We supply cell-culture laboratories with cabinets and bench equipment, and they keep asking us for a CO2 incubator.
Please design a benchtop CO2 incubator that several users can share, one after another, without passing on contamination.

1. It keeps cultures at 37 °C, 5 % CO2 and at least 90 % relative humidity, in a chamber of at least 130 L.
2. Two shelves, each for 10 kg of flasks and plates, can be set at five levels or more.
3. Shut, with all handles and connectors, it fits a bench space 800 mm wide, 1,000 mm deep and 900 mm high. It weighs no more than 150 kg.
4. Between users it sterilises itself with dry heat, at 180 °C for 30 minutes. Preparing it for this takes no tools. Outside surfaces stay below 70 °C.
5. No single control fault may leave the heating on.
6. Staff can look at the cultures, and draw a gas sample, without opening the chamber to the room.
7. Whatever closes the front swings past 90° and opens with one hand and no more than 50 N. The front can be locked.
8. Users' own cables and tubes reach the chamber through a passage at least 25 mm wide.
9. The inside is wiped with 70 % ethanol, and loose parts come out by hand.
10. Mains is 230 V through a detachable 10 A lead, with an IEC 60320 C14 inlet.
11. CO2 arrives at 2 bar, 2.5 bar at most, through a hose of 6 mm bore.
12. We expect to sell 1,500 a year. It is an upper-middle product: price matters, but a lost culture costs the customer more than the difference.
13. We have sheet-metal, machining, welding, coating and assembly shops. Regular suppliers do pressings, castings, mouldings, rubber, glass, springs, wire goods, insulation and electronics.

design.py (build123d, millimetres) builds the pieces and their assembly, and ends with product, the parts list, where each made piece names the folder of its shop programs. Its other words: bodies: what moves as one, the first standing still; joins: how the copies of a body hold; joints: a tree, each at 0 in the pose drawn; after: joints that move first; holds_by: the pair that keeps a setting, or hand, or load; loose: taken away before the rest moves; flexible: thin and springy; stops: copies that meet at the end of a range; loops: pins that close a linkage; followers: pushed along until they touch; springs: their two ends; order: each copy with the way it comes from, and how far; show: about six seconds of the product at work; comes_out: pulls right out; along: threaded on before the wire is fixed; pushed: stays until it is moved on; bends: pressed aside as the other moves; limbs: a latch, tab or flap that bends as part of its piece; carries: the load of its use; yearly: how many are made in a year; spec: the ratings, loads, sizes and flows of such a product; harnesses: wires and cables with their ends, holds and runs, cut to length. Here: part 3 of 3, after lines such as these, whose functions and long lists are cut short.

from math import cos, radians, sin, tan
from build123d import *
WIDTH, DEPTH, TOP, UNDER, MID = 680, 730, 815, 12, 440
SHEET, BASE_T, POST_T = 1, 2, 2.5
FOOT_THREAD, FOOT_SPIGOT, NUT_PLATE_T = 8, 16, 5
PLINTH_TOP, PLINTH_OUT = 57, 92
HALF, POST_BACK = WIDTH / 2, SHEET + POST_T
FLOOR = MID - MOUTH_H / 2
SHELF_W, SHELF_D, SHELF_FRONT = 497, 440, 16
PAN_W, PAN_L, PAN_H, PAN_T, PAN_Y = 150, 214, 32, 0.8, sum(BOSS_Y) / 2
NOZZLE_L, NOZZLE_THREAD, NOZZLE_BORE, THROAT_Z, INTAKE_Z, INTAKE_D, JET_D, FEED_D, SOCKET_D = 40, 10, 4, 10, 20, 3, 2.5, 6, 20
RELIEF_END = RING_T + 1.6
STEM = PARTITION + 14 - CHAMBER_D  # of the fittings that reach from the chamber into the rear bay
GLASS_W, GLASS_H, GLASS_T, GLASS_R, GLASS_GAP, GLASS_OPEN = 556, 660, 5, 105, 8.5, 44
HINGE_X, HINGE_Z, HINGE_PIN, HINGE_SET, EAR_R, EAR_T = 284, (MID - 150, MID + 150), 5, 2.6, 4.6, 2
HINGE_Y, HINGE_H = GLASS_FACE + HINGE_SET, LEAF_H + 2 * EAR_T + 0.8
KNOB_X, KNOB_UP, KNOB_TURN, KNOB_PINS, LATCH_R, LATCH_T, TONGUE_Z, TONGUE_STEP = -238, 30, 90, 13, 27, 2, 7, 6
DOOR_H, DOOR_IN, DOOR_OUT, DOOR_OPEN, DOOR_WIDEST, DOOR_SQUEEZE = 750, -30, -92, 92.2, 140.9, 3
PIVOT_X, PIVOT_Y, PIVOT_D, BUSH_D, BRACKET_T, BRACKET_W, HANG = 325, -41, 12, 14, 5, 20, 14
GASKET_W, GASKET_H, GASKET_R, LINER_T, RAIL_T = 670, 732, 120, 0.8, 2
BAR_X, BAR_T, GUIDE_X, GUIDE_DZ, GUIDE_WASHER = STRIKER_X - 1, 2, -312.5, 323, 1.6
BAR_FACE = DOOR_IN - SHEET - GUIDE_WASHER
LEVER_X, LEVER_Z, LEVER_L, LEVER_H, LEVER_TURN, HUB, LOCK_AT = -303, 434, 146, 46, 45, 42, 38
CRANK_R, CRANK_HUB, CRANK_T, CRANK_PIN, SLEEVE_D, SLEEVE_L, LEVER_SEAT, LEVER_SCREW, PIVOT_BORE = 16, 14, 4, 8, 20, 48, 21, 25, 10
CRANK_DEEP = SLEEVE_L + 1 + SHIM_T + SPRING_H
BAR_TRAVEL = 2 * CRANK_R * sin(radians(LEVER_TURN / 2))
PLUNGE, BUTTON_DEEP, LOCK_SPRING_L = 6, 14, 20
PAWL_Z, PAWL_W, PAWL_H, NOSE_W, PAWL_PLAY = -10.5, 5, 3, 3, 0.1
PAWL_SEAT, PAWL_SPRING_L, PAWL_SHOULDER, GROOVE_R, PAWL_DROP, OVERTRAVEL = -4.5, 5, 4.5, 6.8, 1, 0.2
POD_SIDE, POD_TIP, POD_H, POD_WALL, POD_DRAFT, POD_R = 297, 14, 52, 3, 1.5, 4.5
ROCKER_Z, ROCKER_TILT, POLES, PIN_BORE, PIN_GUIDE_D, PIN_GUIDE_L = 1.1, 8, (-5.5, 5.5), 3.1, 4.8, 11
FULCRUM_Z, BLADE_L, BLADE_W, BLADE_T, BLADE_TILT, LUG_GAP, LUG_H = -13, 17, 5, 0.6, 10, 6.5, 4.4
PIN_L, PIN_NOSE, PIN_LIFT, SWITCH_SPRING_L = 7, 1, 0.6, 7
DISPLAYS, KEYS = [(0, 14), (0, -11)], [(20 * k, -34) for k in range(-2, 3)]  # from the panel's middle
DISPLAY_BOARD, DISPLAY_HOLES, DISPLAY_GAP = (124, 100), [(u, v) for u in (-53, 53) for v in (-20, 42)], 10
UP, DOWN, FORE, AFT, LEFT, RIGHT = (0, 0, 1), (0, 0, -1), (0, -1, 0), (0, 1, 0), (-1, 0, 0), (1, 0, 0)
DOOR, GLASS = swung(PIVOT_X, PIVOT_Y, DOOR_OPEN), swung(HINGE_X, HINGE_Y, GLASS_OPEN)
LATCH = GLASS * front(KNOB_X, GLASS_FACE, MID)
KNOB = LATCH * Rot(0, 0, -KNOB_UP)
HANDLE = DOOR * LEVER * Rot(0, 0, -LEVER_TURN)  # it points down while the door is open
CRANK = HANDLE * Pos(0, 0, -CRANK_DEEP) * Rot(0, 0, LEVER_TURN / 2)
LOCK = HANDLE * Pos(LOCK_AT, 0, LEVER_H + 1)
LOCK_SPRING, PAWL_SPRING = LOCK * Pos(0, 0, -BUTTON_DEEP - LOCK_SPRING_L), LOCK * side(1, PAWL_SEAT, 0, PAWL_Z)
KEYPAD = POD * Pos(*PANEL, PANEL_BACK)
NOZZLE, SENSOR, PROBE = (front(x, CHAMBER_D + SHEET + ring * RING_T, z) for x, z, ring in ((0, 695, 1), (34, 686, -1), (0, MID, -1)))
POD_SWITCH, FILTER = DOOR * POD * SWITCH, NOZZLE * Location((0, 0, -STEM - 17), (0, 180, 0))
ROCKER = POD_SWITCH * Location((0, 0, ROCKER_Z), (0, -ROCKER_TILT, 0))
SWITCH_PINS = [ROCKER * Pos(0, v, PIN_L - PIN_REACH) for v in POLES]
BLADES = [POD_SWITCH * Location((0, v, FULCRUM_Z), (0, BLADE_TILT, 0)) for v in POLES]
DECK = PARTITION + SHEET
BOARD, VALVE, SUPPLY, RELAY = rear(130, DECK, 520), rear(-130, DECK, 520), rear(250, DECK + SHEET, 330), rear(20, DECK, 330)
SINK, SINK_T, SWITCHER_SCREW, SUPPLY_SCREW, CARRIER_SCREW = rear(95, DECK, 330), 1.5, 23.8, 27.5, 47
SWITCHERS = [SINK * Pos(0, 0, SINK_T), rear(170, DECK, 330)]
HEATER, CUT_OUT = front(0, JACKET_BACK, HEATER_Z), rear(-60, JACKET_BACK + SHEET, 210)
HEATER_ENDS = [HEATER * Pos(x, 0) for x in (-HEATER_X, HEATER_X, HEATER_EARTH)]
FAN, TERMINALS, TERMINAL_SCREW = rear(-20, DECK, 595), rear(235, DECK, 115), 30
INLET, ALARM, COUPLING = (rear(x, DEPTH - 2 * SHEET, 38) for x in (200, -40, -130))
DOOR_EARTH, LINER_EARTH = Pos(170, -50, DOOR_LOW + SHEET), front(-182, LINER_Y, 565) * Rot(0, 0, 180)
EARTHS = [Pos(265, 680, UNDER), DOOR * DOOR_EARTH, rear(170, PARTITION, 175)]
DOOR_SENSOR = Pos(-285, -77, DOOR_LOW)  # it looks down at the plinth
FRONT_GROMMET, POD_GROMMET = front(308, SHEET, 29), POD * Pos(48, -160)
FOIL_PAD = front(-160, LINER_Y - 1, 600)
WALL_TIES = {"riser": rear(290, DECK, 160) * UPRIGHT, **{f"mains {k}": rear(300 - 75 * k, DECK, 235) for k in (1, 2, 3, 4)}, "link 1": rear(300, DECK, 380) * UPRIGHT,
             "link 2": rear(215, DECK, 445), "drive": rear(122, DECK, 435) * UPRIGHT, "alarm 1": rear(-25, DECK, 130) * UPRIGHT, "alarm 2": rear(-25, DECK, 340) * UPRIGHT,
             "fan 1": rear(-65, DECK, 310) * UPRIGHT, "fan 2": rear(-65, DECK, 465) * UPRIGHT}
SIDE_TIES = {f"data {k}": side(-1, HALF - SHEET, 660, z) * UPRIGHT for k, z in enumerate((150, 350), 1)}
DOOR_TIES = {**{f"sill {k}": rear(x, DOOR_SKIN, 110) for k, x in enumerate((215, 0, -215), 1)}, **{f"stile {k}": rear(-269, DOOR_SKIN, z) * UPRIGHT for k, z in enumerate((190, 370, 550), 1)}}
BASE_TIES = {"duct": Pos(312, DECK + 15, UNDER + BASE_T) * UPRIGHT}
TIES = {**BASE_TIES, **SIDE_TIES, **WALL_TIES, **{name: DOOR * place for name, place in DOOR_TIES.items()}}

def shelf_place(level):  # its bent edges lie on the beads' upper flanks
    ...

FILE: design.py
def copies(name, count, first=1):
    return [f"{name}-{n}" for n in range(first, first + count)]


def one(*names):
    return [f"{name}-1" for name in names]


def spot(place, *point):
    return tuple((place * Pos(*point or (0, 0, 0))).position)


def way(place, *direction):
    return tuple(Vector(spot(place, *direction or (0, 0, 1))) - place.position)


def made(material, finish, *names, **more):
    return {name: {"folder": name.lower().replace(" ", "_"), "material": material, "finish": finish, **more} for name in names}


def sold(name, material, finish, grams, *threads):
    return {"bought": name, "material": material, "finish": finish, "grams": grams, "threads": list(threads)}


def thread(d, pitch, start, end, male=True, x=0):
    return {"male": male, "d": d, "pitch": pitch, "from": [x, 0, start], "to": [x, 0, end]}


def joined(kind, first, *others):
    return [[other, first, kind] for other in others]


def put(names, come, travel=60):
    return {"put": names, "from": come, "travel": travel}


def group(name, first, *steps):
    return {"group": name, "steps": [{"put": one(first)}, *steps]}


def coil(copy, place, length, first, second):
    return {"copy": copy, "from": [first, spot(place)], "to": [second, spot(place, 0, 0, length)]}


def act(name, joint, start, end, grip, at, by, *curve):
    return {"act": name, "joint": joint, "from": start, "to": end, "grip": grip, "at": at, "hold": "Base-1", "by": by, "curve": curve, "source": "worked"}


GREY, STEEL, ZINC, BLACK, PALE = "#dcdee0 paint", "stainless steel", "zinc steel", "black plastic", "#e4e5df plastic"
DOOR_FACE, DOOR_BACK, GLASS_OUT, GLASS_IN = way(DOOR, *FORE), way(DOOR, *AFT), way(GLASS, *FORE), way(GLASS, *AFT)
FAN_UNIT = "hot-air plug fan 230 V 25 W, double insulated, 2600 rpm, radial wheel 120 x 24, 30 L/s, 300 C"
LOCK_UNIT, SWITCH_UNIT = "snap-in keyed push lock 16 x 42, 6 mm bolt, 8 N", "rocker switch 31 x 25, 2-pole, 250 V 16 A, 5 N"
POLE_PAIRS = [list(pair) for pair in zip(copies("Switch plunger", 2), copies("Contact blade", 2))]
GLASS_WIDEST, KEY_TILT, SHELF_OUT = 99.3, 4, 180
WIDE = {"door": DOOR_WIDEST - DOOR_OPEN, "glass": GLASS_WIDEST - GLASS_OPEN}
BASE_MOUNTS, SIDE_MOUNTS, WALL_MOUNTS, DOOR_MOUNTS = ([f"Tie mount-{list(TIES).index(name) + 1}" for name in names] for names in (BASE_TIES, SIDE_TIES, WALL_TIES, DOOR_TIES))


# Wiring
def ties(bundle, *names):
    return {name: {"tie": f"Tie mount-{list(TIES).index(name) + 1}", "at": spot(TIES[name], 0, 0, 5 + bundle / 2), "along": way(TIES[name], *RIGHT)} for name in names}


def plug(on, by, place, at, out, **more):
    return {"on": on, "by": by, "at": spot(place, *at), "out": way(place, *out), **more}


def terminals(on, by, place, out, **pins):
    middle = sum(map(Vector, pins.values()), Vector()) / len(pins)
    return plug(on, by, place, middle, out, pins={pin: spot(place, *at) for pin, at in pins.items()})


def block_side(way):
    return terminals("Terminal block-1", "ferrule", TERMINALS, (0, way, 0), **{pin: (8 * k - 20, 11 * way, 9) for k, pin in enumerate(("L", "N", "LON", "NON", "DOOR", "PE"))})


def bay(x, out, z):
    return x, DECK + out, z


def header(ref, board="Main board-1", **more):
    return {"board": board, "ref": ref, **more}


def wires(size, *rows):
    return [[net, start, end, f"{size} {colour}", amps] for net, start, end, colour, amps in rows]


def cable(d, start, end, *nets):
    cores = [[net, str(k), str(k), colour, 0.1] for k, (net, colour) in enumerate(zip(nets, ("red", "violet", "white", "yellow")), 1)]
    return {"kind": f"{len(nets)}x0.14 PTFE robot cable 300 V", "d": d, "from": start, "to": end, "cores": cores}


def lead(name, ref, end, route, *cores, holds={}, **more):
    """Wires from a plug on the main board to one unit, pin to pin."""
    return {"name": name, "after": "Pivot screw, thread lock-1", "ends": {"board": header(ref, **more), "unit": end}, "holds": holds, "runs": [{"via": ["board", *route, "unit"], "cover": "sleeve"}],
            "wires": wires("AWG24 silicone" if ref != "J1" else "AWG20 silicone", *[(net, f"board.{k}", f"unit.{k}", colour, amps) for k, (net, colour, amps) in enumerate(cores, 1)])}


def hose(name, start, end, *route):
    return {"name": name, "after": "Pivot screw, thread lock-1", "ends": {"in": start, "out": end}, "runs": [["in", *route, "out"]], "cables": [{"kind": "PU hose 6x4", "d": 6, "from": "in", "to": "out"}]}


HARNESSES = [
    {"name": "Mains", "after": "Pivot screw, thread lock-1",
     "ends": {
         "inlet": terminals("Mains inlet-1", "spade 6.3", INLET, DOWN, L=(-7, 3, -32), N=(7, 3, -32)),
         "inlet earth": plug("Mains inlet-1", "spade 6.3", INLET, (0, 7, -32), DOWN),
         "earth": plug("Earth stud-1", "ring M4", EARTHS[0], (0, 0, BASE_T), FORE, row=UP),
         "plate earth": plug("Earth stud-3", "ring M4", EARTHS[2], (0, 0, SHEET), LEFT, row=AFT),
         "block": block_side(1),
         "supply": terminals("Power supply-1", "ferrule", SUPPLY, AFT, L=(-18.7, 39, 15), N=(-11.1, 39, 15), PE=(-3.5, 39, 15)),
         "relay": terminals("Safety relay-1", "ferrule", RELAY, FORE, COM=(-10, -19, 15), NO=(10, -19, 15)),
         **{f"ssr{k}": terminals(f"Solid state relay-{k}", "ferrule", place, FORE, IN=(-13, -29, 15), OUT=(13, -29, 15)) for k, place in enumerate(SWITCHERS, 1)},
         "cut-out": terminals("Thermal cut-out-1", "spade 6.3", CUT_OUT, UP, IN=(0, 6, 22), OUT=(0, -6, 22)),
         "fan": terminals("Fan motor-1", "spade 4.8", FAN, FORE, L=(12, -31, 46), N=(24, -31, 46)),
         **{f"heater {pole}": plug("Jacket heater-1", "spade 6.3", end, (0, 0, -72), DOWN) for pole, end in zip(("L", "N", "earth"), HEATER_ENDS)}},
     "holds": {**ties(6, "riser", "mains 1", "mains 2", "link 1"), **ties(5, "mains 3", "mains 4"), **ties(4, "fan 1", "fan 2"), "low": {"at": bay(255, 55, 85), "along": (-1, 0.3, -0.5)},
               "fork": {"at": bay(283, 16, 208), "along": (-0.3, 0, 1)}, "tee": {"at": bay(118, 12, 238), "along": (-1, 0, 0.2)}},
     "runs": [
         ["riser", 110, bay(285, 30, 110), "low"], ["low", 95, bay(215, 50, 55), "inlet"], ["low", 105, bay(235, 45, 45), "earth"], ["low", 105, bay(210, 45, 62), "inlet earth"],
         ["low", 130, bay(190, 62, 95), "heater N"], ["low", 175, bay(160, 75, 90), "heater earth"],
         ["riser", 50, "fork", 72, "mains 1", 78, "mains 2", 33, "tee", 45, "mains 3", 78, "mains 4", 115, bay(-45, 23, 215), "cut-out"],
         ["fork", 100, "block"], ["fork", 115, "plate earth"], ["link 1", 75, "supply"], ["mains 1", 95, "ssr2"], ["tee", 70, "ssr1"], ["mains 3", 105, "relay"],
         ["mains 4", 250, bay(-90, 43, 200), bay(-150, 53, 115), "heater L"], ["mains 4", 115, "fan 1", 160, "fan 2", 110, "fan"], {"via": ["fork", 178, "link 1"], "cover": "ties"}],
     "wires": wires("0.75 mm2 silicone",
                    ("L", "inlet.L", "block.L", "brown", 6.1), ("N", "inlet.N", "block.N", "blue", 6.1),
                    ("L on", "block.LON", "relay.COM", "black", 6.1), ("N on", "block.NON", "heater N.1", "blue", 5.2),
                    ("L on", "relay.COM", "supply.L", "black", 0.3), ("N on", "block.NON", "supply.N", "blue", 0.3),
                    ("L on", "supply.L", "fan.L", "black", 0.2), ("N on", "supply.N", "fan.N", "blue", 0.2),
                    ("L safe", "relay.NO", "cut-out.IN", "black", 5.9), ("L guarded", "cut-out.OUT", "ssr1.IN", "black", 5.9), ("L guarded", "ssr1.IN", "ssr2.IN", "black", 0.7),
                    ("L jacket", "ssr1.OUT", "heater L.1", "red", 5.2), ("L door", "ssr2.OUT", "block.DOOR", "red", 0.7),
                    *[("PE", start, end, "green-yellow", 0) for start, end in (("inlet earth.1", "earth.1"), ("earth.1", "heater earth.1"), ("earth.1", "plate earth.1"),
                                                                               ("plate earth.1", "supply.PE"), ("plate earth.1", "block.PE"))])},
    {"name": "Door", "after": "Pivot screw, thread lock-1",  # only its ferrules and crimp contacts pass the hollow pivot
     "ends": {
         "block": block_side(-1),
         "door earth": plug("Earth stud-2", "ring M4", EARTHS[1], (0, 0, RAIL_T), RIGHT, row=UP),
         "liner earth": plug("Earth tab-1", "spade 6.3", DOOR * LINER_EARTH, (22, 0, 4.6), RIGHT),
         "switch": terminals("Mains switch-1", "spade 6.3", POD_SWITCH, DOWN, L1=(0, -5.5, -26), N1=(0, 5.5, -26), L2=(10, -5.5, -26), N2=(10, 5.5, -26)),
         "foil": terminals("Door heater-1", "spade 4.8", DOOR * FOIL_PAD, LEFT, L=(-10, -18, 5), N=(-10, -6, 5)),
         "ntc": terminals("Door heater-1", "spade 2.8", DOOR * FOIL_PAD, LEFT, **{"1": (-10, 12, 5), "2": (-10, 20, 5)}),
         "sensor": plug("Door sensor-1", "lead", DOOR * DOOR_SENSOR, (0, 0, 31), UP, pitch=1.2),
         "main": header("J2", fitted_in_place=True),
         **{name: header(ref, "Display board-1") for name, ref in (("display", "J1"), ("sensor in", "J2"), ("ntc in", "J3"))}},
     "holds": {**ties(8, *BASE_TIES, *DOOR_TIES), **ties(3.4, *SIDE_TIES, "link 2"), "grip": {"by": "Front grommet-1", "at": spot(FRONT_GROMMET, 0, 0, -1), "along": FORE},
               "pod": {"at": spot(DOOR * POD_GROMMET), "along": DOOR_FACE}},
     "runs": [
         {"via": ["duct", 628, (305, 300, 22), (302, 50, 26), "grip", 250, (PIVOT_X - 6, PIVOT_Y + 12, 31), (PIVOT_X, PIVOT_Y, PLINTH_TOP), (PIVOT_X, PIVOT_Y, 80), spot(DOOR, 300, -62, 110), "sill 1"], "cover": "sleeve"},
         {"via": ["sill 1", 220, "sill 2", 220, "sill 3", 118, "stile 1", 185, "stile 2"], "cover": "ties"},
         {"via": ["stile 2", 185, "stile 3"], "cover": "sleeve"},  # it passes behind the hole for the lock's bolt
         ["stile 3", 130, spot(DOOR, -280, -64, 630), "pod"], ["sill 1", 115, spot(DOOR, 240, -65, 90), "door earth"], ["stile 1", 135, "sensor"],
         *[["pod", length, end] for end, length in (("switch", 75), ("display", 95), ("sensor in", 105), ("ntc in", 115))],
         *[{"via": ["pod", length, spot(DOOR, -272, -62, 620), spot(DOOR, -262, -41, z), end], "cover": "sleeve"} for end, length, z in (("foil", 175, 595), ("ntc", 160, 612), ("liner earth", 165, 578))],
         ["duct", 150, bay(290, 42, 35), bay(245, 22, 55), "block"], ["duct", 155, bay(322, 48, 70), "data 1", 210, "data 2", 200, bay(300, 35, 435), "link 2", 110, bay(165, 43, 470), "main"]],
     "wires": wires("0.75 mm2 PTFE",
                    ("L", "block.L", "switch.L1", "brown", 6.1), ("N", "block.N", "switch.N1", "blue", 6.1),
                    ("L on", "switch.L2", "block.LON", "black", 6.1), ("N on", "switch.N2", "block.NON", "blue", 5.5),
                    ("L door", "block.DOOR", "foil.L", "red", 0.7), ("N on", "switch.N2", "foil.N", "blue", 0.7),
                    ("PE", "block.PE", "door earth.1", "green-yellow", 0), ("PE", "door earth.1", "liner earth.1", "green-yellow", 0)),
     "cables": [cable(3.4, "main", "display", "+5V", "GND", "UP", "DOWN"), cable(2.9, "sensor in", "sensor", "+5V", "GND", "SHUT"), cable(3.2, "ntc in", "ntc", "NTC", "GND")]},
    {"name": "Relay drive", "after": "Pivot screw, thread lock-1", "holds": ties(4, "drive"),
     "ends": {"board": header("J6"), "relay": terminals("Safety relay-1", "ferrule", RELAY, AFT, A1=(-10, 19, 15), A2=(10, 19, 15)),
              **{f"ssr{k}": terminals(f"Solid state relay-{k}", "ferrule", place, AFT, A1=(-13, 29, 15), A2=(13, 29, 15)) for k, place in enumerate(SWITCHERS, 1)}},
     "runs": [["board", 85, bay(122, 38, 472), "drive", 80, "ssr1"], ["drive", 95, "ssr2"], ["drive", 145, "relay"]],
     "wires": wires("AWG24 silicone", *[row for k, (end, net) in enumerate((("ssr1", "JACKET-"), ("ssr2", "DOOR-"), ("relay", "SAFETY-")))
                                        for row in (("+12V", f"board.{2 * k + 1}", f"{end}.A1", "red", 0.08), (net, f"board.{2 * k + 2}", f"{end}.A2", "black", 0.08))])},
    lead("12 V", "J1", plug("Power supply-1", "ferrule", SUPPLY, (8, 39, 15), AFT, row=RIGHT, pitch=7.6), [165, bay(195, 53, 465)], ("VIN", "red", 0.8), ("GND", "black", 0.8)),
    lead("Probe", "J4", plug("Temperature probe-1", "lead", PROBE, (0, 0, -STEM), DOWN, pitch=1.4), [190, bay(37, 73, 486)],
         ("PT2", "yellow", 0), ("REF2", "black", 0), ("PT1", "red", 0), ("REF1", "white", 0), fitted_in_place=True),
    lead("CO2 sensor", "J3", plug("Sensor socket-1", "lead", SENSOR, (0, 0, -STEM), DOWN, pitch=1.5), [185, bay(64, 53, 620)], ("+12V", "red", 0.17), ("GND", "black", 0.17), ("CO2", "white", 0)),
    lead("Gas valve", "J5", plug("Gas valve-1", "lead", VALVE, (-17, 0, 22), LEFT, row=UP, pitch=1.5), [210, bay(40, 41, 510)],
         ("+12V", "red", 0.25), ("VALVE-", "black", 0.25), ("SWITCH", "white", 0), ("GND", "grey", 0)),
    lead("Alarm", "J7", plug("Alarm socket-1", "solder", ALARM, (0, 0, -14), DOWN, row=RIGHT, pitch=4), [215, bay(75, 43, 460), bay(20, 23, 395), "alarm 2", 230, bay(-25, 38, 235), "alarm 1", 175],
         ("COMMON", "white", 1), ("OPEN", "grey", 1), holds=ties(3.6, "alarm 1", "alarm 2")),
    hose("Gas in", plug("Gas coupling-1", "fitting", COUPLING, (0, 0, -28), DOWN), plug("Gas valve-1", "fitting", VALVE, (0, -42, 16), FORE), 485, bay(-122, 55, 70), bay(-122, 68, 220)),
    hose("Gas to chamber", plug("Gas valve-1", "fitting", VALVE, (0, 42, 16), AFT), plug("Gas filter-1", "fitting", FILTER, (20, 0, 43), RIGHT), 210),
]

product = {
    "name": "Benchtop CO2 incubator 150 L",
    "yearly": 1500,
    "pieces": {
        **made("steel DC01", GREY, "Base", "Left side", "Right side", "Top panel", "Front frame", "Latch post", "Hinge post", "Plinth", "Door shell", "Door rail", "Door frame", "Partition rail"),
        **made("galvanised steel DX51D", ZINC, "Rear wall", "Jacket left", "Jacket right", "Jacket deck", "Jacket front", "Jacket back", "Partition", "Supply carrier"),
        **made("aluminium 5052-H32", "aluminium", "Heat sink"),
        **made("ceramic fibre board", "#d8cf9c plastic", "Left mat", "Right mat", "Deck mat", "Corner mat", "Front mat", "Back mat", "Door mat", "Liner mat"),
        **made("stainless steel 304", STEEL, "Bearer", "Baffle", "Jacket floor", "Chamber", "Chamber post", "Shelf", "Water pan", "Pan frame",
               "Jet pipe", "Feed pipe", "Port tube", "Hinge leaf", "Hinge base", "Hinge pin", "Latch plate", "Latch stud", "Stop pin", "Tongue", "Liner", "Liner cup", "Lower pivot", "Upper pivot"),
        **made("stainless steel 304", STEEL, "Nozzle", threads=[thread(NOZZLE_THREAD, 1, RELIEF_END, 8)]),
        **made("mild steel S235", ZINC, "Striker", "Upper bracket", "Lock bar", "Spindle", "Crank", "Crank pin"),
        **made("structural steel S355", ZINC, "Lower bracket"),  # the cold-forming grade S355MC
        **made("mild steel S235", GREY, "Foot boss", "Nut plate", "Lock case", "Lever sleeve", "Bar guide"),
        **made("silicone", PALE, "Chamber gasket", "Door gasket"),
        **made("silicone", "#55657a plastic", "Port ring", "Port plug", "Keypad"),
        **made("silicone", "#e0cf98 plastic", "Measuring port"),
        **made("soda-lime glass", "clear", "Glass door"),  # toughened after drilling
        **made("PPS-GF40", BLACK, "Knob", "Catch"),
        **made("PA6-GF30", BLACK, "Lever"),
        **made("rubber EPDM", BLACK, "Lever cap"),
        **made("PC-ABS V0", "#cf2a20 plastic", "Pod"),
        **made("polyester film", "clear", "Display window"),
        **made("FR4", "green plastic", "Display board", "Main board"),
        **{f"{name} screw": {"bought": "TAPPING 4.2x9.5"} for name in ("Plinth", "Partition", "Unit", "Rear", "Liner")},
        **{f"{name} screw": {"bought": "TAPPING 2.9x9.5"} for name in ("Cut-out", "Display")},
        **{f"{name} screw": {"bought": "ISO7045 M4x8"} for name in ("Guide", "Pod")},
        **{f"{name} screw": {"bought": "ISO7045 M4x12"} for name in ("Catch", "Hinge")},
        **{f"{name} screw": {"bought": "ISO7045 M5x12"} for name in ("Bracket", "Post", "Blanking")},
        **{f"{name} screw, thread lock": {"bought": "ISO7045 M5x12"} for name in ("Pivot", "Lever")},
        "Chamber screw": {"bought": "ISO7045 M4x6"},
        "Knob screw": {"bought": "TAPPING 2.2x9.5"},
        "Board screw": {"bought": "ISO7045 M3x6"},
        "Supply screw": {"bought": "ISO7045 M3x3"},
        "Pod insert": {"bought": "INSERT M4x8"},
        "Standoff": {"bought": "STANDOFF M3x10"},
        "Striker nut": {"bought": "ISO4032 M5"},
        "Earth stud": {"bought": "STUD M4x12"},
        "Earth washer": sold("toothed lock washer DIN 6798 A 4.3", "spring steel", ZINC, 0.2),
        "Earth tab": sold("weld tab 6.3 x 0.8, stainless", "stainless steel 304", STEEL, 1),
        "Earth nut": {"bought": "ISO4032 M4"},
        "Fitting nut": {"bought": "ISO4035 M10x1", "finish": STEEL, "material": "stainless steel 304"},
        "Socket nut": {"bought": "ISO4035 M20x1.5", "finish": STEEL, "material": "stainless steel 304"},
        "Door sensor nut": sold("thin lock nut M12x1, 17 x 4", "brass", "nickel", 4, thread(12, 1, 0, 4, male=False)),
        **{f"{name} spacer": sold("spacer washer 4.6 x 9 x 1.5, stainless", "stainless steel 304", STEEL, 0.6) for name in ("Liner", "Chamber")},
        "Vent membrane": sold("sterile vent disc 25 x 3, PTFE membrane 0.2 um on a sintered backing, 250 C", "PTFE", "white plastic", 1.5),
        "Pivot sleeve": sold("flanged insulating sleeve 8.8 x 10 x 28, rounded mouths", "pa66", "white plastic", 0.7),
        "Terminal block": sold("feed-through terminal block 6-way, 2.5 mm2, 400 V 24 A, finger-safe", "pa66", "light grey plastic", 35),
        "Fan motor": sold(FAN_UNIT, "steel", ZINC, 900),
        "Fan wheel": sold(FAN_UNIT, "stainless steel 304", STEEL, 130),
        "Panel nut": {"bought": "ISO4035 M12x1"},
        "Fitting ring": sold("flat sealing ring 10 x 14 x 1, silicone", "silicone", "white plastic", 0.1),
        "Socket ring": sold("flat sealing ring 20 x 24 x 1, silicone", "silicone", "white plastic", 0.2),
        "Guide washer": sold("ptfe washer M6, 6.4 x 12 x 1.6", "PTFE", "white plastic", 0.3),
        "Wave washer": {"bought": "DIN137 M6", "finish": STEEL, "material": "stainless spring steel 301"},
        "Spindle washer": sold("disc spring 25 x 12.2 x 0.7, 1.6 free, 480 N at 1.2", "spring steel", "blackened steel", 2) | {"flexible": True},
        "Spindle shim": sold("shim washer 12 x 18 x 1, to suit", "steel", "blackened steel", 1),
        "Latch clip": {"bought": "DIN6799 5", "finish": STEEL, "material": "stainless spring steel 301"},
        "Foot": sold("levelling foot, fixed base M8 x 25, base 25, 100 kg", "steel", BLACK, 14, thread(FOOT_THREAD, 1.25, 0, 25)),
        "Bush": sold("flanged plain bush 12 x 14 x 9, flange 20, plastic", "filled pa6 with solid lubricant", "light grey plastic", 1),
        "Tie mount": sold("self-adhesive cable tie mount 19 x 19", "pa66", "white plastic", 1),
        "Hole plug": sold("snap-in hole plug 10", "pa6", "white plastic", 1),
        "Pod grommet": sold("rubber grommet for a 30 mm hole, 30 x 24, 1 mm panel", "rubber", "black rubber", 3),
        "Front grommet": sold("strain relief grommet for a 16 mm hole, grips 7 to 8, 2 mm panel", "rubber", "black rubber", 1),
        "Strap": sold("self-adhesive safety strap", "ABS", "white plastic", 7),
        "Strap catch": sold("self-adhesive keeper for a safety strap", "ABS", "white plastic", 6),
        "Push lock": sold(LOCK_UNIT, "zinc", "chrome", 30),
        "Lock plunger": sold(LOCK_UNIT, "brass", "chrome", 20),
        "Lock pawl": sold(LOCK_UNIT, "steel", ZINC, 0.6),  # a key, which isn't drawn, pulls it back to the groove, and the plunger springs out
        "Lock spring": sold(LOCK_UNIT, "spring steel", ZINC, 0.8),
        "Pawl spring": sold(LOCK_UNIT, "spring steel", ZINC, 0.04),
        "Jacket heater": sold("tubular heater 230 V 1200 W, 2.8 W/cm2, meander 300 x 420, on a flange with an earth tab", "stainless steel 321", STEEL, 600),
        "Door heater": sold("self-adhesive silicone heating foil 230 V 150 W, 440 x 600, 200 C, with NTC sensor and thermal fuse", "aluminium", "aluminium", 250),
        "Thermal cut-out": sold("ceramic bimetal thermal cut-out 250 C, 250 V 10 A, hand reset", "steatite ceramic", "white ceramic", 8),
        "Temperature probe": sold("duplex Pt100 probe 4 x 28, M10x1, with leads, 400 C", "stainless steel 316", STEEL, 40, thread(10, 1, -12, 0)),
        "Sensor socket": sold("plug-in infrared CO2 sensor 0 to 20 %, 12 V 2 W, 0 to 2 V out, with M20 socket", "stainless steel 316", STEEL, 90, thread(20, 1.5, -22, 0)),
        "CO2 sensor": sold("plug-in infrared CO2 sensor 0 to 20 %, 12 V 2 W, 0 to 2 V out, with M20 socket", "PTFE", "light grey plastic", 45),
        "Gas filter": sold("in-line gas filter 0.45 um, push-in 6", "PP", "white plastic", 15),
        "Gas valve": sold("2/2 solenoid valve for CO2, 12 V 3 W, shut at rest, 6 bar, with 0.3 bar pressure switch, push-in 6", "brass", "brass", 220),
        "Gas coupling": sold("bulkhead quick coupling for 6 mm gas hose, M12x1", "brass", "nickel", 35, thread(12, 1, -12, 0)),
        "Alarm socket": sold("panel socket 2-pole, M12x1, 24 V 1 A", "brass", "nickel", 10, thread(12, 1, -14, 0)),
        "Mains inlet": sold("IEC appliance inlet C14, 10 A, with T8 A fuse, snap-in, 2 mm panel", "pa6", BLACK, 17),
        "Mains switch": sold(SWITCH_UNIT, "pa66", BLACK, 11),
        "Mains rocker": sold(SWITCH_UNIT, "pa66", "green plastic", 4),
        "Switch plunger": sold(SWITCH_UNIT, "pa66", "white plastic", 0.05),
        "Switch spring": sold(SWITCH_UNIT, "spring steel", ZINC, 0.07),
        "Contact blade": sold(SWITCH_UNIT, "copper", "silver", 0.6),
        "Power supply": sold("enclosed power supply 230 V to 12 V 25 W, case 78 x 51 x 28, two M3 in its base", "aluminium", "aluminium", 170)
        | {"threads": [{"male": False, "d": 3, "pitch": 0.5, "from": [0, v, 0], "to": [0, v, 2]} for v in (-SUPPLY_SCREW, SUPPLY_SCREW)]},
        "Safety relay": sold("power relay 250 V 16 A, 12 V coil, flange mount", "PBT", BLACK, 45),
        "Solid state relay": sold("solid state relay 25 A, 24 to 380 V AC, control 3 to 32 V DC, with terminal cover", "PBT", "white plastic", 100),
        "Door sensor": sold("inductive proximity switch 5 V, 8 mm range, M12x1 x 35, with its lead", "brass", "nickel", 18, thread(12, 1, 0, 35)),
    },
    "bodies": {
        "cabinet": one("Base"),
        "door": one("Door shell", "Door frame", "Liner", "Liner cup", "Door heater", "Door gasket", "Door mat", "Hole plug", "Lever sleeve", "Lock case", "Earth tab", "Strap", "Pod",
                    "Display window", "Keypad", "Display board", "Mains switch", "Pod grommet", "Door sensor", "Liner mat") + ["Earth stud-2", "Earth washer-2", "Earth nut-2"]
        + copies("Door rail", 2) + copies("Bush", 4) + copies("Bar guide", 2) + copies("Guide washer", 2) + copies("Guide screw", 2) + copies("Liner screw", 6) + copies("Pod screw", 3) + copies("Display screw", 4)
        + copies("Pod insert", 3) + copies("Liner spacer", 6) + copies("Door sensor nut", 2) + DOOR_MOUNTS,
        "lever": one("Lever", "Lever cap", "Lever screw, thread lock", "Spindle", "Spindle washer", "Spindle shim", "Crank", "Crank pin", "Push lock"),
        "bar": one("Lock bar"),
        "plunger": one("Lock plunger", "Lock spring", "Pawl spring"),
        "pawl": one("Lock pawl"),
        "rocker": one("Mains rocker") + copies("Switch spring", 2),
        **{f"{body} {n}": [copy] for n, pair in enumerate(POLE_PAIRS, 1) for body, copy in zip(("switch plunger", "blade"), pair)},
        "glass": one("Glass door", "Measuring port", "Latch plate", "Latch stud", "Stop pin", "Wave washer", "Latch clip") + copies("Hinge leaf", 2),
        "knob": one("Knob", "Tongue") + copies("Knob screw", 2),
        "lower shelf": ["Shelf-1"],
        "upper shelf": ["Shelf-2"],
        "pan": one("Water pan"),
        "fan": one("Fan wheel"),
        "sensor": one("CO2 sensor"),
    },
    "joins": [
        # lapped sheet is spot welded, the bar guides are stud welded; pipes and other round pieces are TIG welded and dressed
        *joined("weld", "Left side-1", *one("Base", "Top panel", "Latch post", "Partition rail")),
        *joined("weld", "Right side-1", *one("Base", "Top panel", "Hinge post"), "Partition rail-2"),
        *joined("weld", "Front frame-1", *one("Base", "Top panel", "Latch post", "Hinge post"), *copies("Chamber spacer", 6)),
        *[join for wall in one("Jacket left", "Jacket right") for join in joined("weld", wall, *one("Jacket front", "Jacket back", "Jacket floor", "Jacket deck", "Baffle"), *copies("Bearer", 2))],
        *joined("weld", "Base-1", *copies("Foot boss", 4)),
        *[[f"Nut plate-{n}", post, "weld"] for n, post in enumerate(one("Latch post", "Hinge post", "Hinge post"), 1)],
        *joined("weld", "Door shell-1", *copies("Door rail", 2), "Lock case-1"),
        *[["Door shell-1", guide, "weld"] for guide in copies("Bar guide", 2)],
        *joined("weld", "Nozzle-1", *one("Jet pipe", "Feed pipe")),
        *joined("weld", "Chamber-1", "Socket nut-1", "Fitting nut-2", *copies("Chamber post", 2)),  # all on its outside
        *joined("weld", "Liner-1", *one("Liner cup", "Earth tab"), *copies("Liner spacer", 6)),
        *joined("weld", "Latch plate-1", *one("Latch stud", "Stop pin")),
        *joined("weld", "Crank-1", *one("Spindle", "Crank pin")),
        ["Lever sleeve-1", "Lock case-1", "weld"],
        *joined("press", "Partition-1", *copies("Standoff", 4)),  # these and the earth studs are self-clinching
        *[[stud, seat, "press"] for stud, seat in zip(copies("Earth stud", 3), one("Base", "Door rail", "Partition"))],
        *joined("press", "Pod-1", *copies("Pod insert", 3)),  # they are melted in
        *joined("press", "Port tube-1", *copies("Port ring", 2)),
        *joined("press", "Lever sleeve-1", "Bush-3", "Bush-4"),
        *joined("press", "Lever-1", *one("Spindle", "Lever cap")),
        *[[f"{pin}-{n}", f"{seat}-{n}", "press"] for pin, seat in (("Hinge pin", "Hinge base"), ("Bush", "Door rail")) for n in (1, 2)],
        *[one(pin, seat) + ["press"] for pin, seat in (("Gas filter", "Feed pipe"), ("Port plug", "Port ring"), ("Port ring", "Chamber"), ("Vent membrane", "Port plug"),
                                                       ("Pivot sleeve", "Lower pivot"))],  # the filter grips with a push-in collet
        *[one(part, seat) + ["snap"] for part, seat in (("Mains inlet", "Base"), ("Mains switch", "Pod"), ("Hole plug", "Door frame"), ("Latch clip", "Latch stud"), ("Push lock", "Lever"),
                                                        ("Measuring port", "Glass door"), ("Pod grommet", "Door shell"), ("Front grommet", "Base"), ("Door gasket", "Liner"),
                                                        ("Chamber gasket", "Chamber"))],
        ["Pan frame-1", "Chamber-1", "rests"],
        *joined("glue", "Glass door-1", *copies("Hinge leaf", 2), "Latch plate-1"),  # toughened structural epoxy for 200 C; the hinges ask 0.07 MPa of it
        ["Lower pivot-1", "Lower bracket-1", "glue"],  # retaining compound
        # high-temperature silicone adhesive, or the part's own adhesive back
        *joined("glue", "Door heater-1", *one("Liner", "Liner mat")),
        *joined("glue", "Door shell-1", *one("Door mat", "Strap"), *DOOR_MOUNTS),
        *joined("glue", "Base-1", *BASE_MOUNTS), *joined("glue", "Right side-1", *SIDE_MOUNTS), *joined("glue", "Partition-1", *WALL_MOUNTS),
        *joined("glue", "Left side-1", *one("Left mat", "Strap catch")),
        *[one(part, seat) + ["glue"] for part, seat in (("Front mat", "Jacket front"), ("Right mat", "Right side"), ("Deck mat", "Base"), ("Display window", "Pod"))],
        *joined("glue", "Top panel-1", "Deck mat-2", *copies("Corner mat", 2)),
    ],
    "joints": [
        {"name": "door", "type": "hinge", "on": "cabinet", "moves": "door", "at": (PIVOT_X, PIVOT_Y, MID), "axis": UP, "range": [-DOOR_OPEN, WIDE["door"]],
         "after": {"glass": -GLASS_OPEN, "knob": KNOB_UP}, "holds_by": "hand"},
        {"name": "glass", "type": "hinge", "on": "cabinet", "moves": "glass", "at": (HINGE_X, HINGE_Y, MID), "axis": UP, "range": [-GLASS_OPEN, WIDE["glass"]],
         "after": {"door": WIDE["door"]}, "holds_by": "hand"},
        {"name": "knob", "type": "hinge", "on": "glass", "moves": "knob", "at": spot(LATCH, 0, 0, TONGUE_Z), "axis": GLASS_OUT, "range": [KNOB_UP - KNOB_TURN, KNOB_UP],
         "after": {"glass": -GLASS_OPEN}, "holds_by": one("Wave washer", "Tongue")},
        {"name": "lever", "type": "hinge", "on": "door", "moves": "lever", "at": spot(HANDLE), "axis": DOOR_FACE, "range": [0, LEVER_TURN],
         "after": {"glass": -GLASS_OPEN, "knob": KNOB_UP, "door": -DOOR_OPEN}, "holds_by": ["Spindle shim-1", "Bush-4"]},  # the disc spring presses them together
        {"name": "bar", "type": "slide", "on": "door", "moves": "bar", "at": spot(DOOR, GUIDE_X, BAR_FACE, MID), "axis": UP, "range": [0, BAR_TRAVEL]},
        {"name": "lock", "type": "slide", "on": "lever", "moves": "plunger", "at": spot(HANDLE, LOCK_AT, 0, LEVER_H), "axis": DOOR_BACK, "range": [0, PLUNGE],
         "after": {"lever": LEVER_TURN}, "holds_by": one("Lock pawl", "Push lock")},

        {"name": "pawl", "type": "slide", "on": "plunger", "moves": "pawl", "at": spot(LOCK, PAWL_SHOULDER, 0, PAWL_Z), "axis": way(PAWL_SPRING), "range": [-PAWL_DROP, PAWL_DROP]},  # right back, it lies flush with the plunger
        {"name": "mains", "type": "hinge", "on": "door", "moves": "rocker", "at": spot(ROCKER), "axis": way(POD_SWITCH, *AFT), "range": [0, 2 * ROCKER_TILT], "holds_by": POLE_PAIRS[0]},
        *[{"name": f"blade {n}", "type": "hinge", "on": "door", "moves": f"blade {n}", "at": spot(place), "axis": way(place, *FORE), "range": [0, 2 * BLADE_TILT]}
          for n, place in enumerate(BLADES, 1)],
        *[{"name": f"switch plunger {n}", "type": "slide", "on": "rocker", "moves": f"switch plunger {n}", "at": spot(place), "axis": way(place), "range": [0, PIN_LIFT]}
          for n, place in enumerate(SWITCH_PINS, 1)],
        *[{"name": name, "type": "slide", "on": "cabinet", "moves": name, "at": spot(shelf_place(level)), "axis": FORE, "range": [0, SHELF_D], "comes_out": True, "after": WIDE}
          for name, level in (("lower shelf", 4), ("upper shelf", 5))],
        {"name": "pan", "type": "slide", "on": "cabinet", "moves": "pan", "at": (0, PAN_Y, FLOOR), "axis": UP, "range": [0, 40], "loose": True, "after": WIDE},  # it lifts out of its wire frame
        {"name": "fan", "type": "hinge", "on": "cabinet", "moves": "fan", "at": spot(FAN), "axis": AFT},
        {"name": "sensor", "type": "slide", "on": "cabinet", "moves": "sensor", "at": spot(SENSOR), "axis": FORE, "range": [0, 25], "comes_out": True, "after": WIDE,
         "holds_by": one("CO2 sensor", "Sensor socket")},
    ],
    "limbs": [{"name": "key", "of": "Keypad-1", "box": [(KEYS[2][0] - 7, KEYS[2][1] - 6, -DISPLAY_GAP), (KEYS[2][0] + 7, KEYS[2][1] + 6, DISPLAY_GAP)],
               "at": spot(DOOR * KEYPAD, KEYS[2][0] + 10, KEYS[2][1], 0), "axis": way(DOOR * KEYPAD, *FORE), "range": [0, KEY_TILT]}],
    "loops": [{"between": ["bar", "lever"], "type": "slot", "at": spot(CRANK, CRANK_R, 0, DOOR_OUT + CRANK_DEEP - BAR_FACE + BAR_T / 2), "axis": DOOR_FACE, "along": way(DOOR, *RIGHT)}],
    "followers": [
        {"joint": "pawl", "between": one("Lock pawl", "Push lock"), "toward": 1},
        *[{"joint": f"blade {n}", "between": [f"Contact blade-{n}", "Mains rocker-1"], "pushed": True} for n in (1, 2)],
        *[{"joint": f"switch plunger {n}", "between": pair, "toward": -1} for n, pair in enumerate(POLE_PAIRS, 1)],
    ],
    "springs": [
        coil("Lock spring-1", LOCK_SPRING, LOCK_SPRING_L, "lever", "plunger"), coil("Pawl spring-1", PAWL_SPRING, PAWL_SPRING_L, "plunger", "pawl"),
        *[coil(f"Switch spring-{n}", place, SWITCH_SPRING_L, f"switch plunger {n}", "rocker") for n, place in enumerate(SWITCH_PINS, 1)],
    ],
    "bends": [one("Chamber gasket", "Glass door"), *[one("Door gasket", face) for face in ("Left side", "Right side", "Front frame", "Latch post", "Hinge post")]],  # drawn free, it reaches through the sheet to the posts
    "stops": [
        {"joint": "door", "at": -DOOR_OPEN, "between": one("Door gasket", "Left side")},
        {"joint": "door", "at": WIDE["door"], "between": one("Door shell", "Right side")},
        {"joint": "glass", "at": -GLASS_OPEN, "between": one("Glass door", "Chamber gasket")},
        {"joint": "glass", "at": WIDE["glass"], "between": one("Glass door", "Door gasket")},
        *[{"joint": "knob", "at": end, "between": one("Tongue", "Stop pin")} for end in (KNOB_UP - KNOB_TURN, KNOB_UP)],
        *[{"joint": "lever", "at": end, "between": one("Crank", "Lock case")} for end in (0, LEVER_TURN)],
    ],
    "order": [
        {"put": one("Base")}, put(copies("Foot boss", 4), UP),
        group("latch post", "Latch post", put(["Nut plate-1"], AFT)), group("hinge post", "Hinge post", put(copies("Nut plate", 2, 2), AFT)),
        put(one("Left side"), LEFT, 80), put(one("Right side"), RIGHT, 80), put(["@latch post", "@hinge post"], UP, 800), put(one("Front frame"), FORE), put(copies("Chamber spacer", 6), FORE),
        put(copies("Partition rail", 2), UP, 800), put(one("Top panel"), UP),
        put(one("Earth stud"), DOWN), put(copies("Foot", 4), DOWN),
        {"put": copies("Striker", 2), "path": [(0, 70, 0), (40, 0, 0), (0, 700, 0)]},
        *[{"put": one(name), "path": [(0, 70, 0), (-40, 0, lift), (0, 700, 0)]} for name, lift in (("Lower bracket", 30), ("Upper bracket", 0))], put(copies("Bracket screw", 6) + copies("Blanking screw", 2), FORE),
        put(copies("Striker nut", 2), AFT), put(one("Front grommet"), FORE),
        *[{"put": [name], "path": [(shift, 0, 0), (0, 0, -60), (0, 760, 0)]} for name, shift in (("Corner mat-1", 80), ("Corner mat-2", -80))],
        *[{"put": one(name), "path": [(shift, 0, 0), (0, 0, 25), (0, 760, 0)]} for name, shift in (("Left mat", 60), ("Right mat", -60))],
        {"put": ["Deck mat-1"], "path": [(0, 0, 60), (0, 760, 0)]}, {"put": ["Deck mat-2"], "path": [(0, 0, -60), (0, 760, 0)]},
        group("jacket", "Jacket left", put(one("Jacket front", "Baffle") + copies("Bearer", 2), RIGHT, 600), put(one("Jacket back"), AFT), put(one("Jacket right"), RIGHT),
              put(one("Jacket floor"), DOWN), put(one("Jacket deck"), UP), put(one("Jacket heater", "Thermal cut-out"), AFT, 450), put(copies("Unit screw", 2, 16) + copies("Cut-out screw", 2), AFT),
              put(one("Front mat"), FORE)),
        put(["@jacket"], AFT, 740),
        group("nozzle", "Nozzle", put(one("Jet pipe"), AFT), put(one("Feed pipe"), AFT)),
        group("chamber", "Chamber", put(copies("Chamber post", 2) + ["Fitting nut-2", "Socket nut-1"], AFT),
              put(["Fitting ring-1"], AFT), put(["@nozzle"], AFT), put(["Fitting nut-1"], FORE)),
        put(["@chamber"], FORE, 700), put(copies("Chamber screw", 6), FORE), put(copies("Post screw", 2), AFT, 200), put(one("Back mat"), AFT, 200), put(one("Chamber gasket"), FORE),
        put(["Fitting ring-2", "Socket ring-1"], FORE), put(one("Temperature probe", "Sensor socket"), FORE, 130),
        put(one("Port tube"), RIGHT, 100), put(["Port ring-1"], LEFT), put(["Port ring-2"], RIGHT), group("plug", "Port plug", put(one("Vent membrane"), RIGHT)), put(["@plug"], LEFT),
        group("supply", "Supply carrier", put(one("Power supply"), AFT), put(copies("Supply screw", 2), FORE)),
        group("electrics", "Partition", put(copies("Standoff", 4) + ["Earth stud-3"], FORE), put(one("Heat sink"), AFT),
              put(one("Main board", "Safety relay", "Gas valve", "Terminal block") + copies("Solid state relay", 2) + ["@supply"], AFT),
              put(copies("Board screw", 4) + copies("Unit screw", 12) + WALL_MOUNTS + ["Earth washer-3"], AFT), put(["Earth nut-3"], AFT)),
        {"put": ["@electrics"], "path": [(0, 40, 0), (0, 0, 52), (0, 130, 0)]}, {"put": copies("Partition screw", 3, 7), "path": [(0, 0, 65), (0, 130, 0)]},
        put(BASE_MOUNTS, UP), put(SIDE_MOUNTS, LEFT, 30),
        put(copies("Partition screw", 6) + one("Gas filter", "Mains inlet", "Gas coupling", "Alarm socket"), AFT, 160), put(one("Fan motor", "Fan wheel"), AFT, 220), put(copies("Unit screw", 3, 13), AFT),
        {"put": copies("Panel nut", 2), "path": [(0, -35, 0), (0, 0, 60), (0, 80, 0)]}, put(one("Earth washer"), UP), put(one("Earth nut"), UP),
        put(one("Plinth"), FORE, 100), put(copies("Plinth screw", 3), FORE, 100), put(one("Lower pivot"), UP), put(one("Pivot sleeve"), UP),
        put(copies("Hinge base", 2) + one("Catch"), FORE), put(copies("Hinge screw", 4) + copies("Catch screw", 2), FORE),
        group("crank", "Spindle", put(one("Crank"), DOOR_BACK), put(one("Crank pin"), DOOR_BACK), put(one("Spindle washer"), DOOR_FACE, 80), put(one("Spindle shim"), DOOR_FACE, 80)),
        group("rail", "Door rail", put(["Earth stud-2"], DOWN)), group("case", "Lock case", put(one("Lever sleeve"), DOOR_BACK)),
        group("door", "Door shell", put(["@rail", "Door rail-2", "@case"] + copies("Bar guide", 2), DOOR_BACK, 70),
              put(["Bush-1"], DOWN), put(["Bush-2"], UP), put(["Bush-3"] + one("Pod grommet"), DOOR_FACE), put(["Bush-4"] + one("Door mat"), DOOR_BACK, 70),
              put(["@crank"], DOOR_BACK, 90), put(one("Lever"), DOOR_FACE),
              put(one("Lever screw, thread lock", "Push lock", "Lock plunger", "Lock spring", "Lock pawl", "Pawl spring"), DOOR_FACE), put(one("Lever cap"), DOOR_FACE),
              put(["Door sensor nut-2"], UP, 30), put(one("Door sensor"), DOWN), put(["Door sensor nut-1"], DOWN),
              put(DOOR_MOUNTS, DOOR_BACK, 80), *[{"put": [name], "path": [(0, 0, 35), (-80, 0, 0)]} for name in ("Earth washer-2", "Earth nut-2")]),
        {"put": ["@door"], "path": [(0, 0, HANG), (0, -100, 0)]}, put(one("Upper pivot"), UP), put(one("Pivot screw, thread lock"), DOWN, 20),
        group("pod", "Pod", put(one("Display window"), DOOR_FACE), put(one("Keypad") + copies("Pod insert", 3), DOOR_BACK),
              put(one("Display board"), DOOR_BACK), put(copies("Display screw", 4), DOOR_BACK),
              put(one("Mains switch", "Mains rocker") + copies("Switch spring", 2) + copies("Switch plunger", 2) + copies("Contact blade", 2), way(POD_SWITCH))),
        put(["@pod"], DOOR_FACE), put(copies("Pod screw", 3), DOOR_BACK, 80),
        put(one("Lock bar"), DOOR_BACK), put(copies("Guide washer", 2), DOOR_BACK),
        group("frame", "Door frame", put(one("Hole plug"), DOOR_BACK)),
        put(["@frame"], DOOR_BACK), put(copies("Guide screw", 2), DOOR_BACK),
        group("liner", "Liner", put(one("Liner cup"), DOOR_BACK), put(one("Earth tab") + copies("Liner spacer", 6), DOOR_FACE), put(one("Door heater"), DOOR_FACE), put(one("Liner mat"), DOOR_FACE)),
        put(["@liner"], DOOR_BACK, 25), put(copies("Liner screw", 6), DOOR_BACK), {"put": one("Door gasket"), "path": [(-15, 0, 0), (0, -720, 0)]},
        put(one("Strap"), FORE), put(one("Strap catch"), LEFT),
        group("latch", "Latch plate", put(one("Latch stud", "Stop pin"), GLASS_OUT), put(one("Tongue"), GLASS_OUT), put(one("Wave washer"), GLASS_OUT),
              put(one("Latch clip"), DOWN), put(one("Knob"), GLASS_OUT), put(copies("Knob screw", 2), GLASS_IN)),
        group("glass", "Glass door", put(copies("Hinge leaf", 2) + ["@latch", "Measuring port-1"], GLASS_OUT)),
        *[{"put": one(name), "path": [(0, 0, 20), (0, -480, 0)]} for name in ("Pan frame", "Water pan")], put(copies("Shelf", 2) + one("CO2 sensor"), FORE, 520),
        put(["@glass"], (-0.6, -0.8, 0), 100), put(copies("Hinge pin", 2), UP),
        put(one("Rear wall"), AFT), put(copies("Rear screw", 6), AFT),
    ],
    "harnesses": HARNESSES,
    "show": [
        {"move": {"glass": -GLASS_OPEN}, "seconds": 0.7}, {"move": {"knob": KNOB_UP}, "seconds": 0.3},
        {"move": {"door": -DOOR_OPEN}, "seconds": 1}, {"move": {"lever": LEVER_TURN, "mains": 2 * ROCKER_TILT}, "seconds": 0.4}, {"light": True, "move": {"fan": 1440}, "seconds": 0.8, "steady": True},
        {"move": {"lever": 0}, "seconds": 0.4}, {"move": {"door": WIDE["door"]}, "seconds": 1.1}, {"move": {"knob": KNOB_UP - KNOB_TURN}, "seconds": 0.4},
        {"move": {"glass": WIDE["glass"]}, "seconds": 0.9}, {"move": {"upper shelf": SHELF_OUT}, "seconds": 0.8},
    ],
    "carries": [{"on": [name], "newtons": 100} for name in copies("Shelf", 2)],
    "spec": {
        "size": [None, None, TOP], "grams": 128000, "volts": 230, "watts": 1400, "ip": 20, "hot": {"Jacket heater-1": 560, "Door heater-1": 190},
        "wetted": one("Chamber", "Water pan", "Pan frame", "Nozzle", "Glass door", "Chamber gasket", "Measuring port", "Port ring") + copies("Shelf", 2),
        "mates": [],  # plates, dishes and flasks stand loose on the shelves
        "meets": ["water", "ethanol"], "range_c": [18, 180],
        "flows": [{"of": "CO2", "bar": 2, "in": spot(NOZZLE, 0, 0, -STEM - 10), "out": spot(NOZZLE, 0, 0, 38), "bore": 1}],
        "loads": [{"in": "Feed pipe-1", "bar": 2.5}, {"joint": "lever", "newtons": 150}],
        "acts": [
            act("turn the lever down", "lever", LEVER_TURN, 0, "Lever-1", spot(HANDLE, 125, 12, 38),
                ["Spindle washer-1", ["Spindle shim-1", "Bush-4"], ["Lever-1", "Bush-3"], one("Lock bar", "Striker")], (LEVER_TURN, 9), (35, 7), (15, 6), (0, 6)),
            act("door", "door", -DOOR_OPEN, WIDE["door"], "Door shell-1", spot(DOOR, -HALF, -60, 400), [["Bush-1", "Lower pivot-1"], "gasket adhesion"],
                (-DOOR_OPEN, 20), (2 - DOOR_OPEN, 1), (WIDE["door"], 1)),
            act("turn the glass door's knob", "knob", KNOB_UP, KNOB_UP - KNOB_TURN, "Knob-1", spot(KNOB, 0, 16, 20), [one("Wave washer", "Tongue"), one("Tongue", "Catch")],
                (KNOB_UP, 600), (KNOB_UP - 15, 350), (KNOB_UP - KNOB_TURN, 350)),
            act("swing the glass door", "glass", -GLASS_OPEN, WIDE["glass"], "Knob-1", spot(KNOB, 0, 0, 20), [one("Hinge leaf", "Hinge pin"), "gasket adhesion"],
                (-GLASS_OPEN, 5), (2 - GLASS_OPEN, 0.3), (WIDE["glass"], 0.3)),
            act("drawer", "upper shelf", 0, SHELF_OUT, "Shelf-2", spot(shelf_place(5), -100, (SHEET - SHELF_D) / 2, -11), [["Shelf-2", "Chamber-1"]], (0, 8), (5, 6), (SHELF_OUT, 6)),
            act("lift the empty pan", "pan", 0, 40, "Water pan-1", (0, PAN_Y - PAN_L / 2 - 5, FLOOR + PAN_H), [], (0, 3), (10, 2), (40, 2)),
            act("pull the CO2 sensor", "sensor", 0, 25, "CO2 sensor-1", spot(SENSOR, 0, -12, 48), ["bought plug"], (0, 15), (8, 8), (20, 1), (25, 0.5)),
            act("switch on", "mains", 0, 2 * ROCKER_TILT, "Mains rocker-1", spot(POD_SWITCH, 10, 0, 5), copies("Switch spring", 2) + POLE_PAIRS,
                (0, 5), (6.7, 4), (9.3, -1.3), (2 * ROCKER_TILT, -2.5)),
            act("key press", "key", 0, KEY_TILT, "Keypad-1", spot(DOOR * KEYPAD, *KEYS[2], POD_WALL + 1.5), ["Keypad-1", "bought switch"], (0, 0), (1.8, 1), (3, 2.6), (KEY_TILT, 2)),
            act("lock the lever", "lock", 0, PLUNGE, "Lock plunger-1", spot(HANDLE, LOCK_AT, 0, LEVER_H + 8), [*one("Lock spring", "Pawl spring"), one("Lock pawl", "Push lock")],
                (0, 4.9), (5.7, 7.9), (PLUNGE, 7.8)),
        ],
    },
}
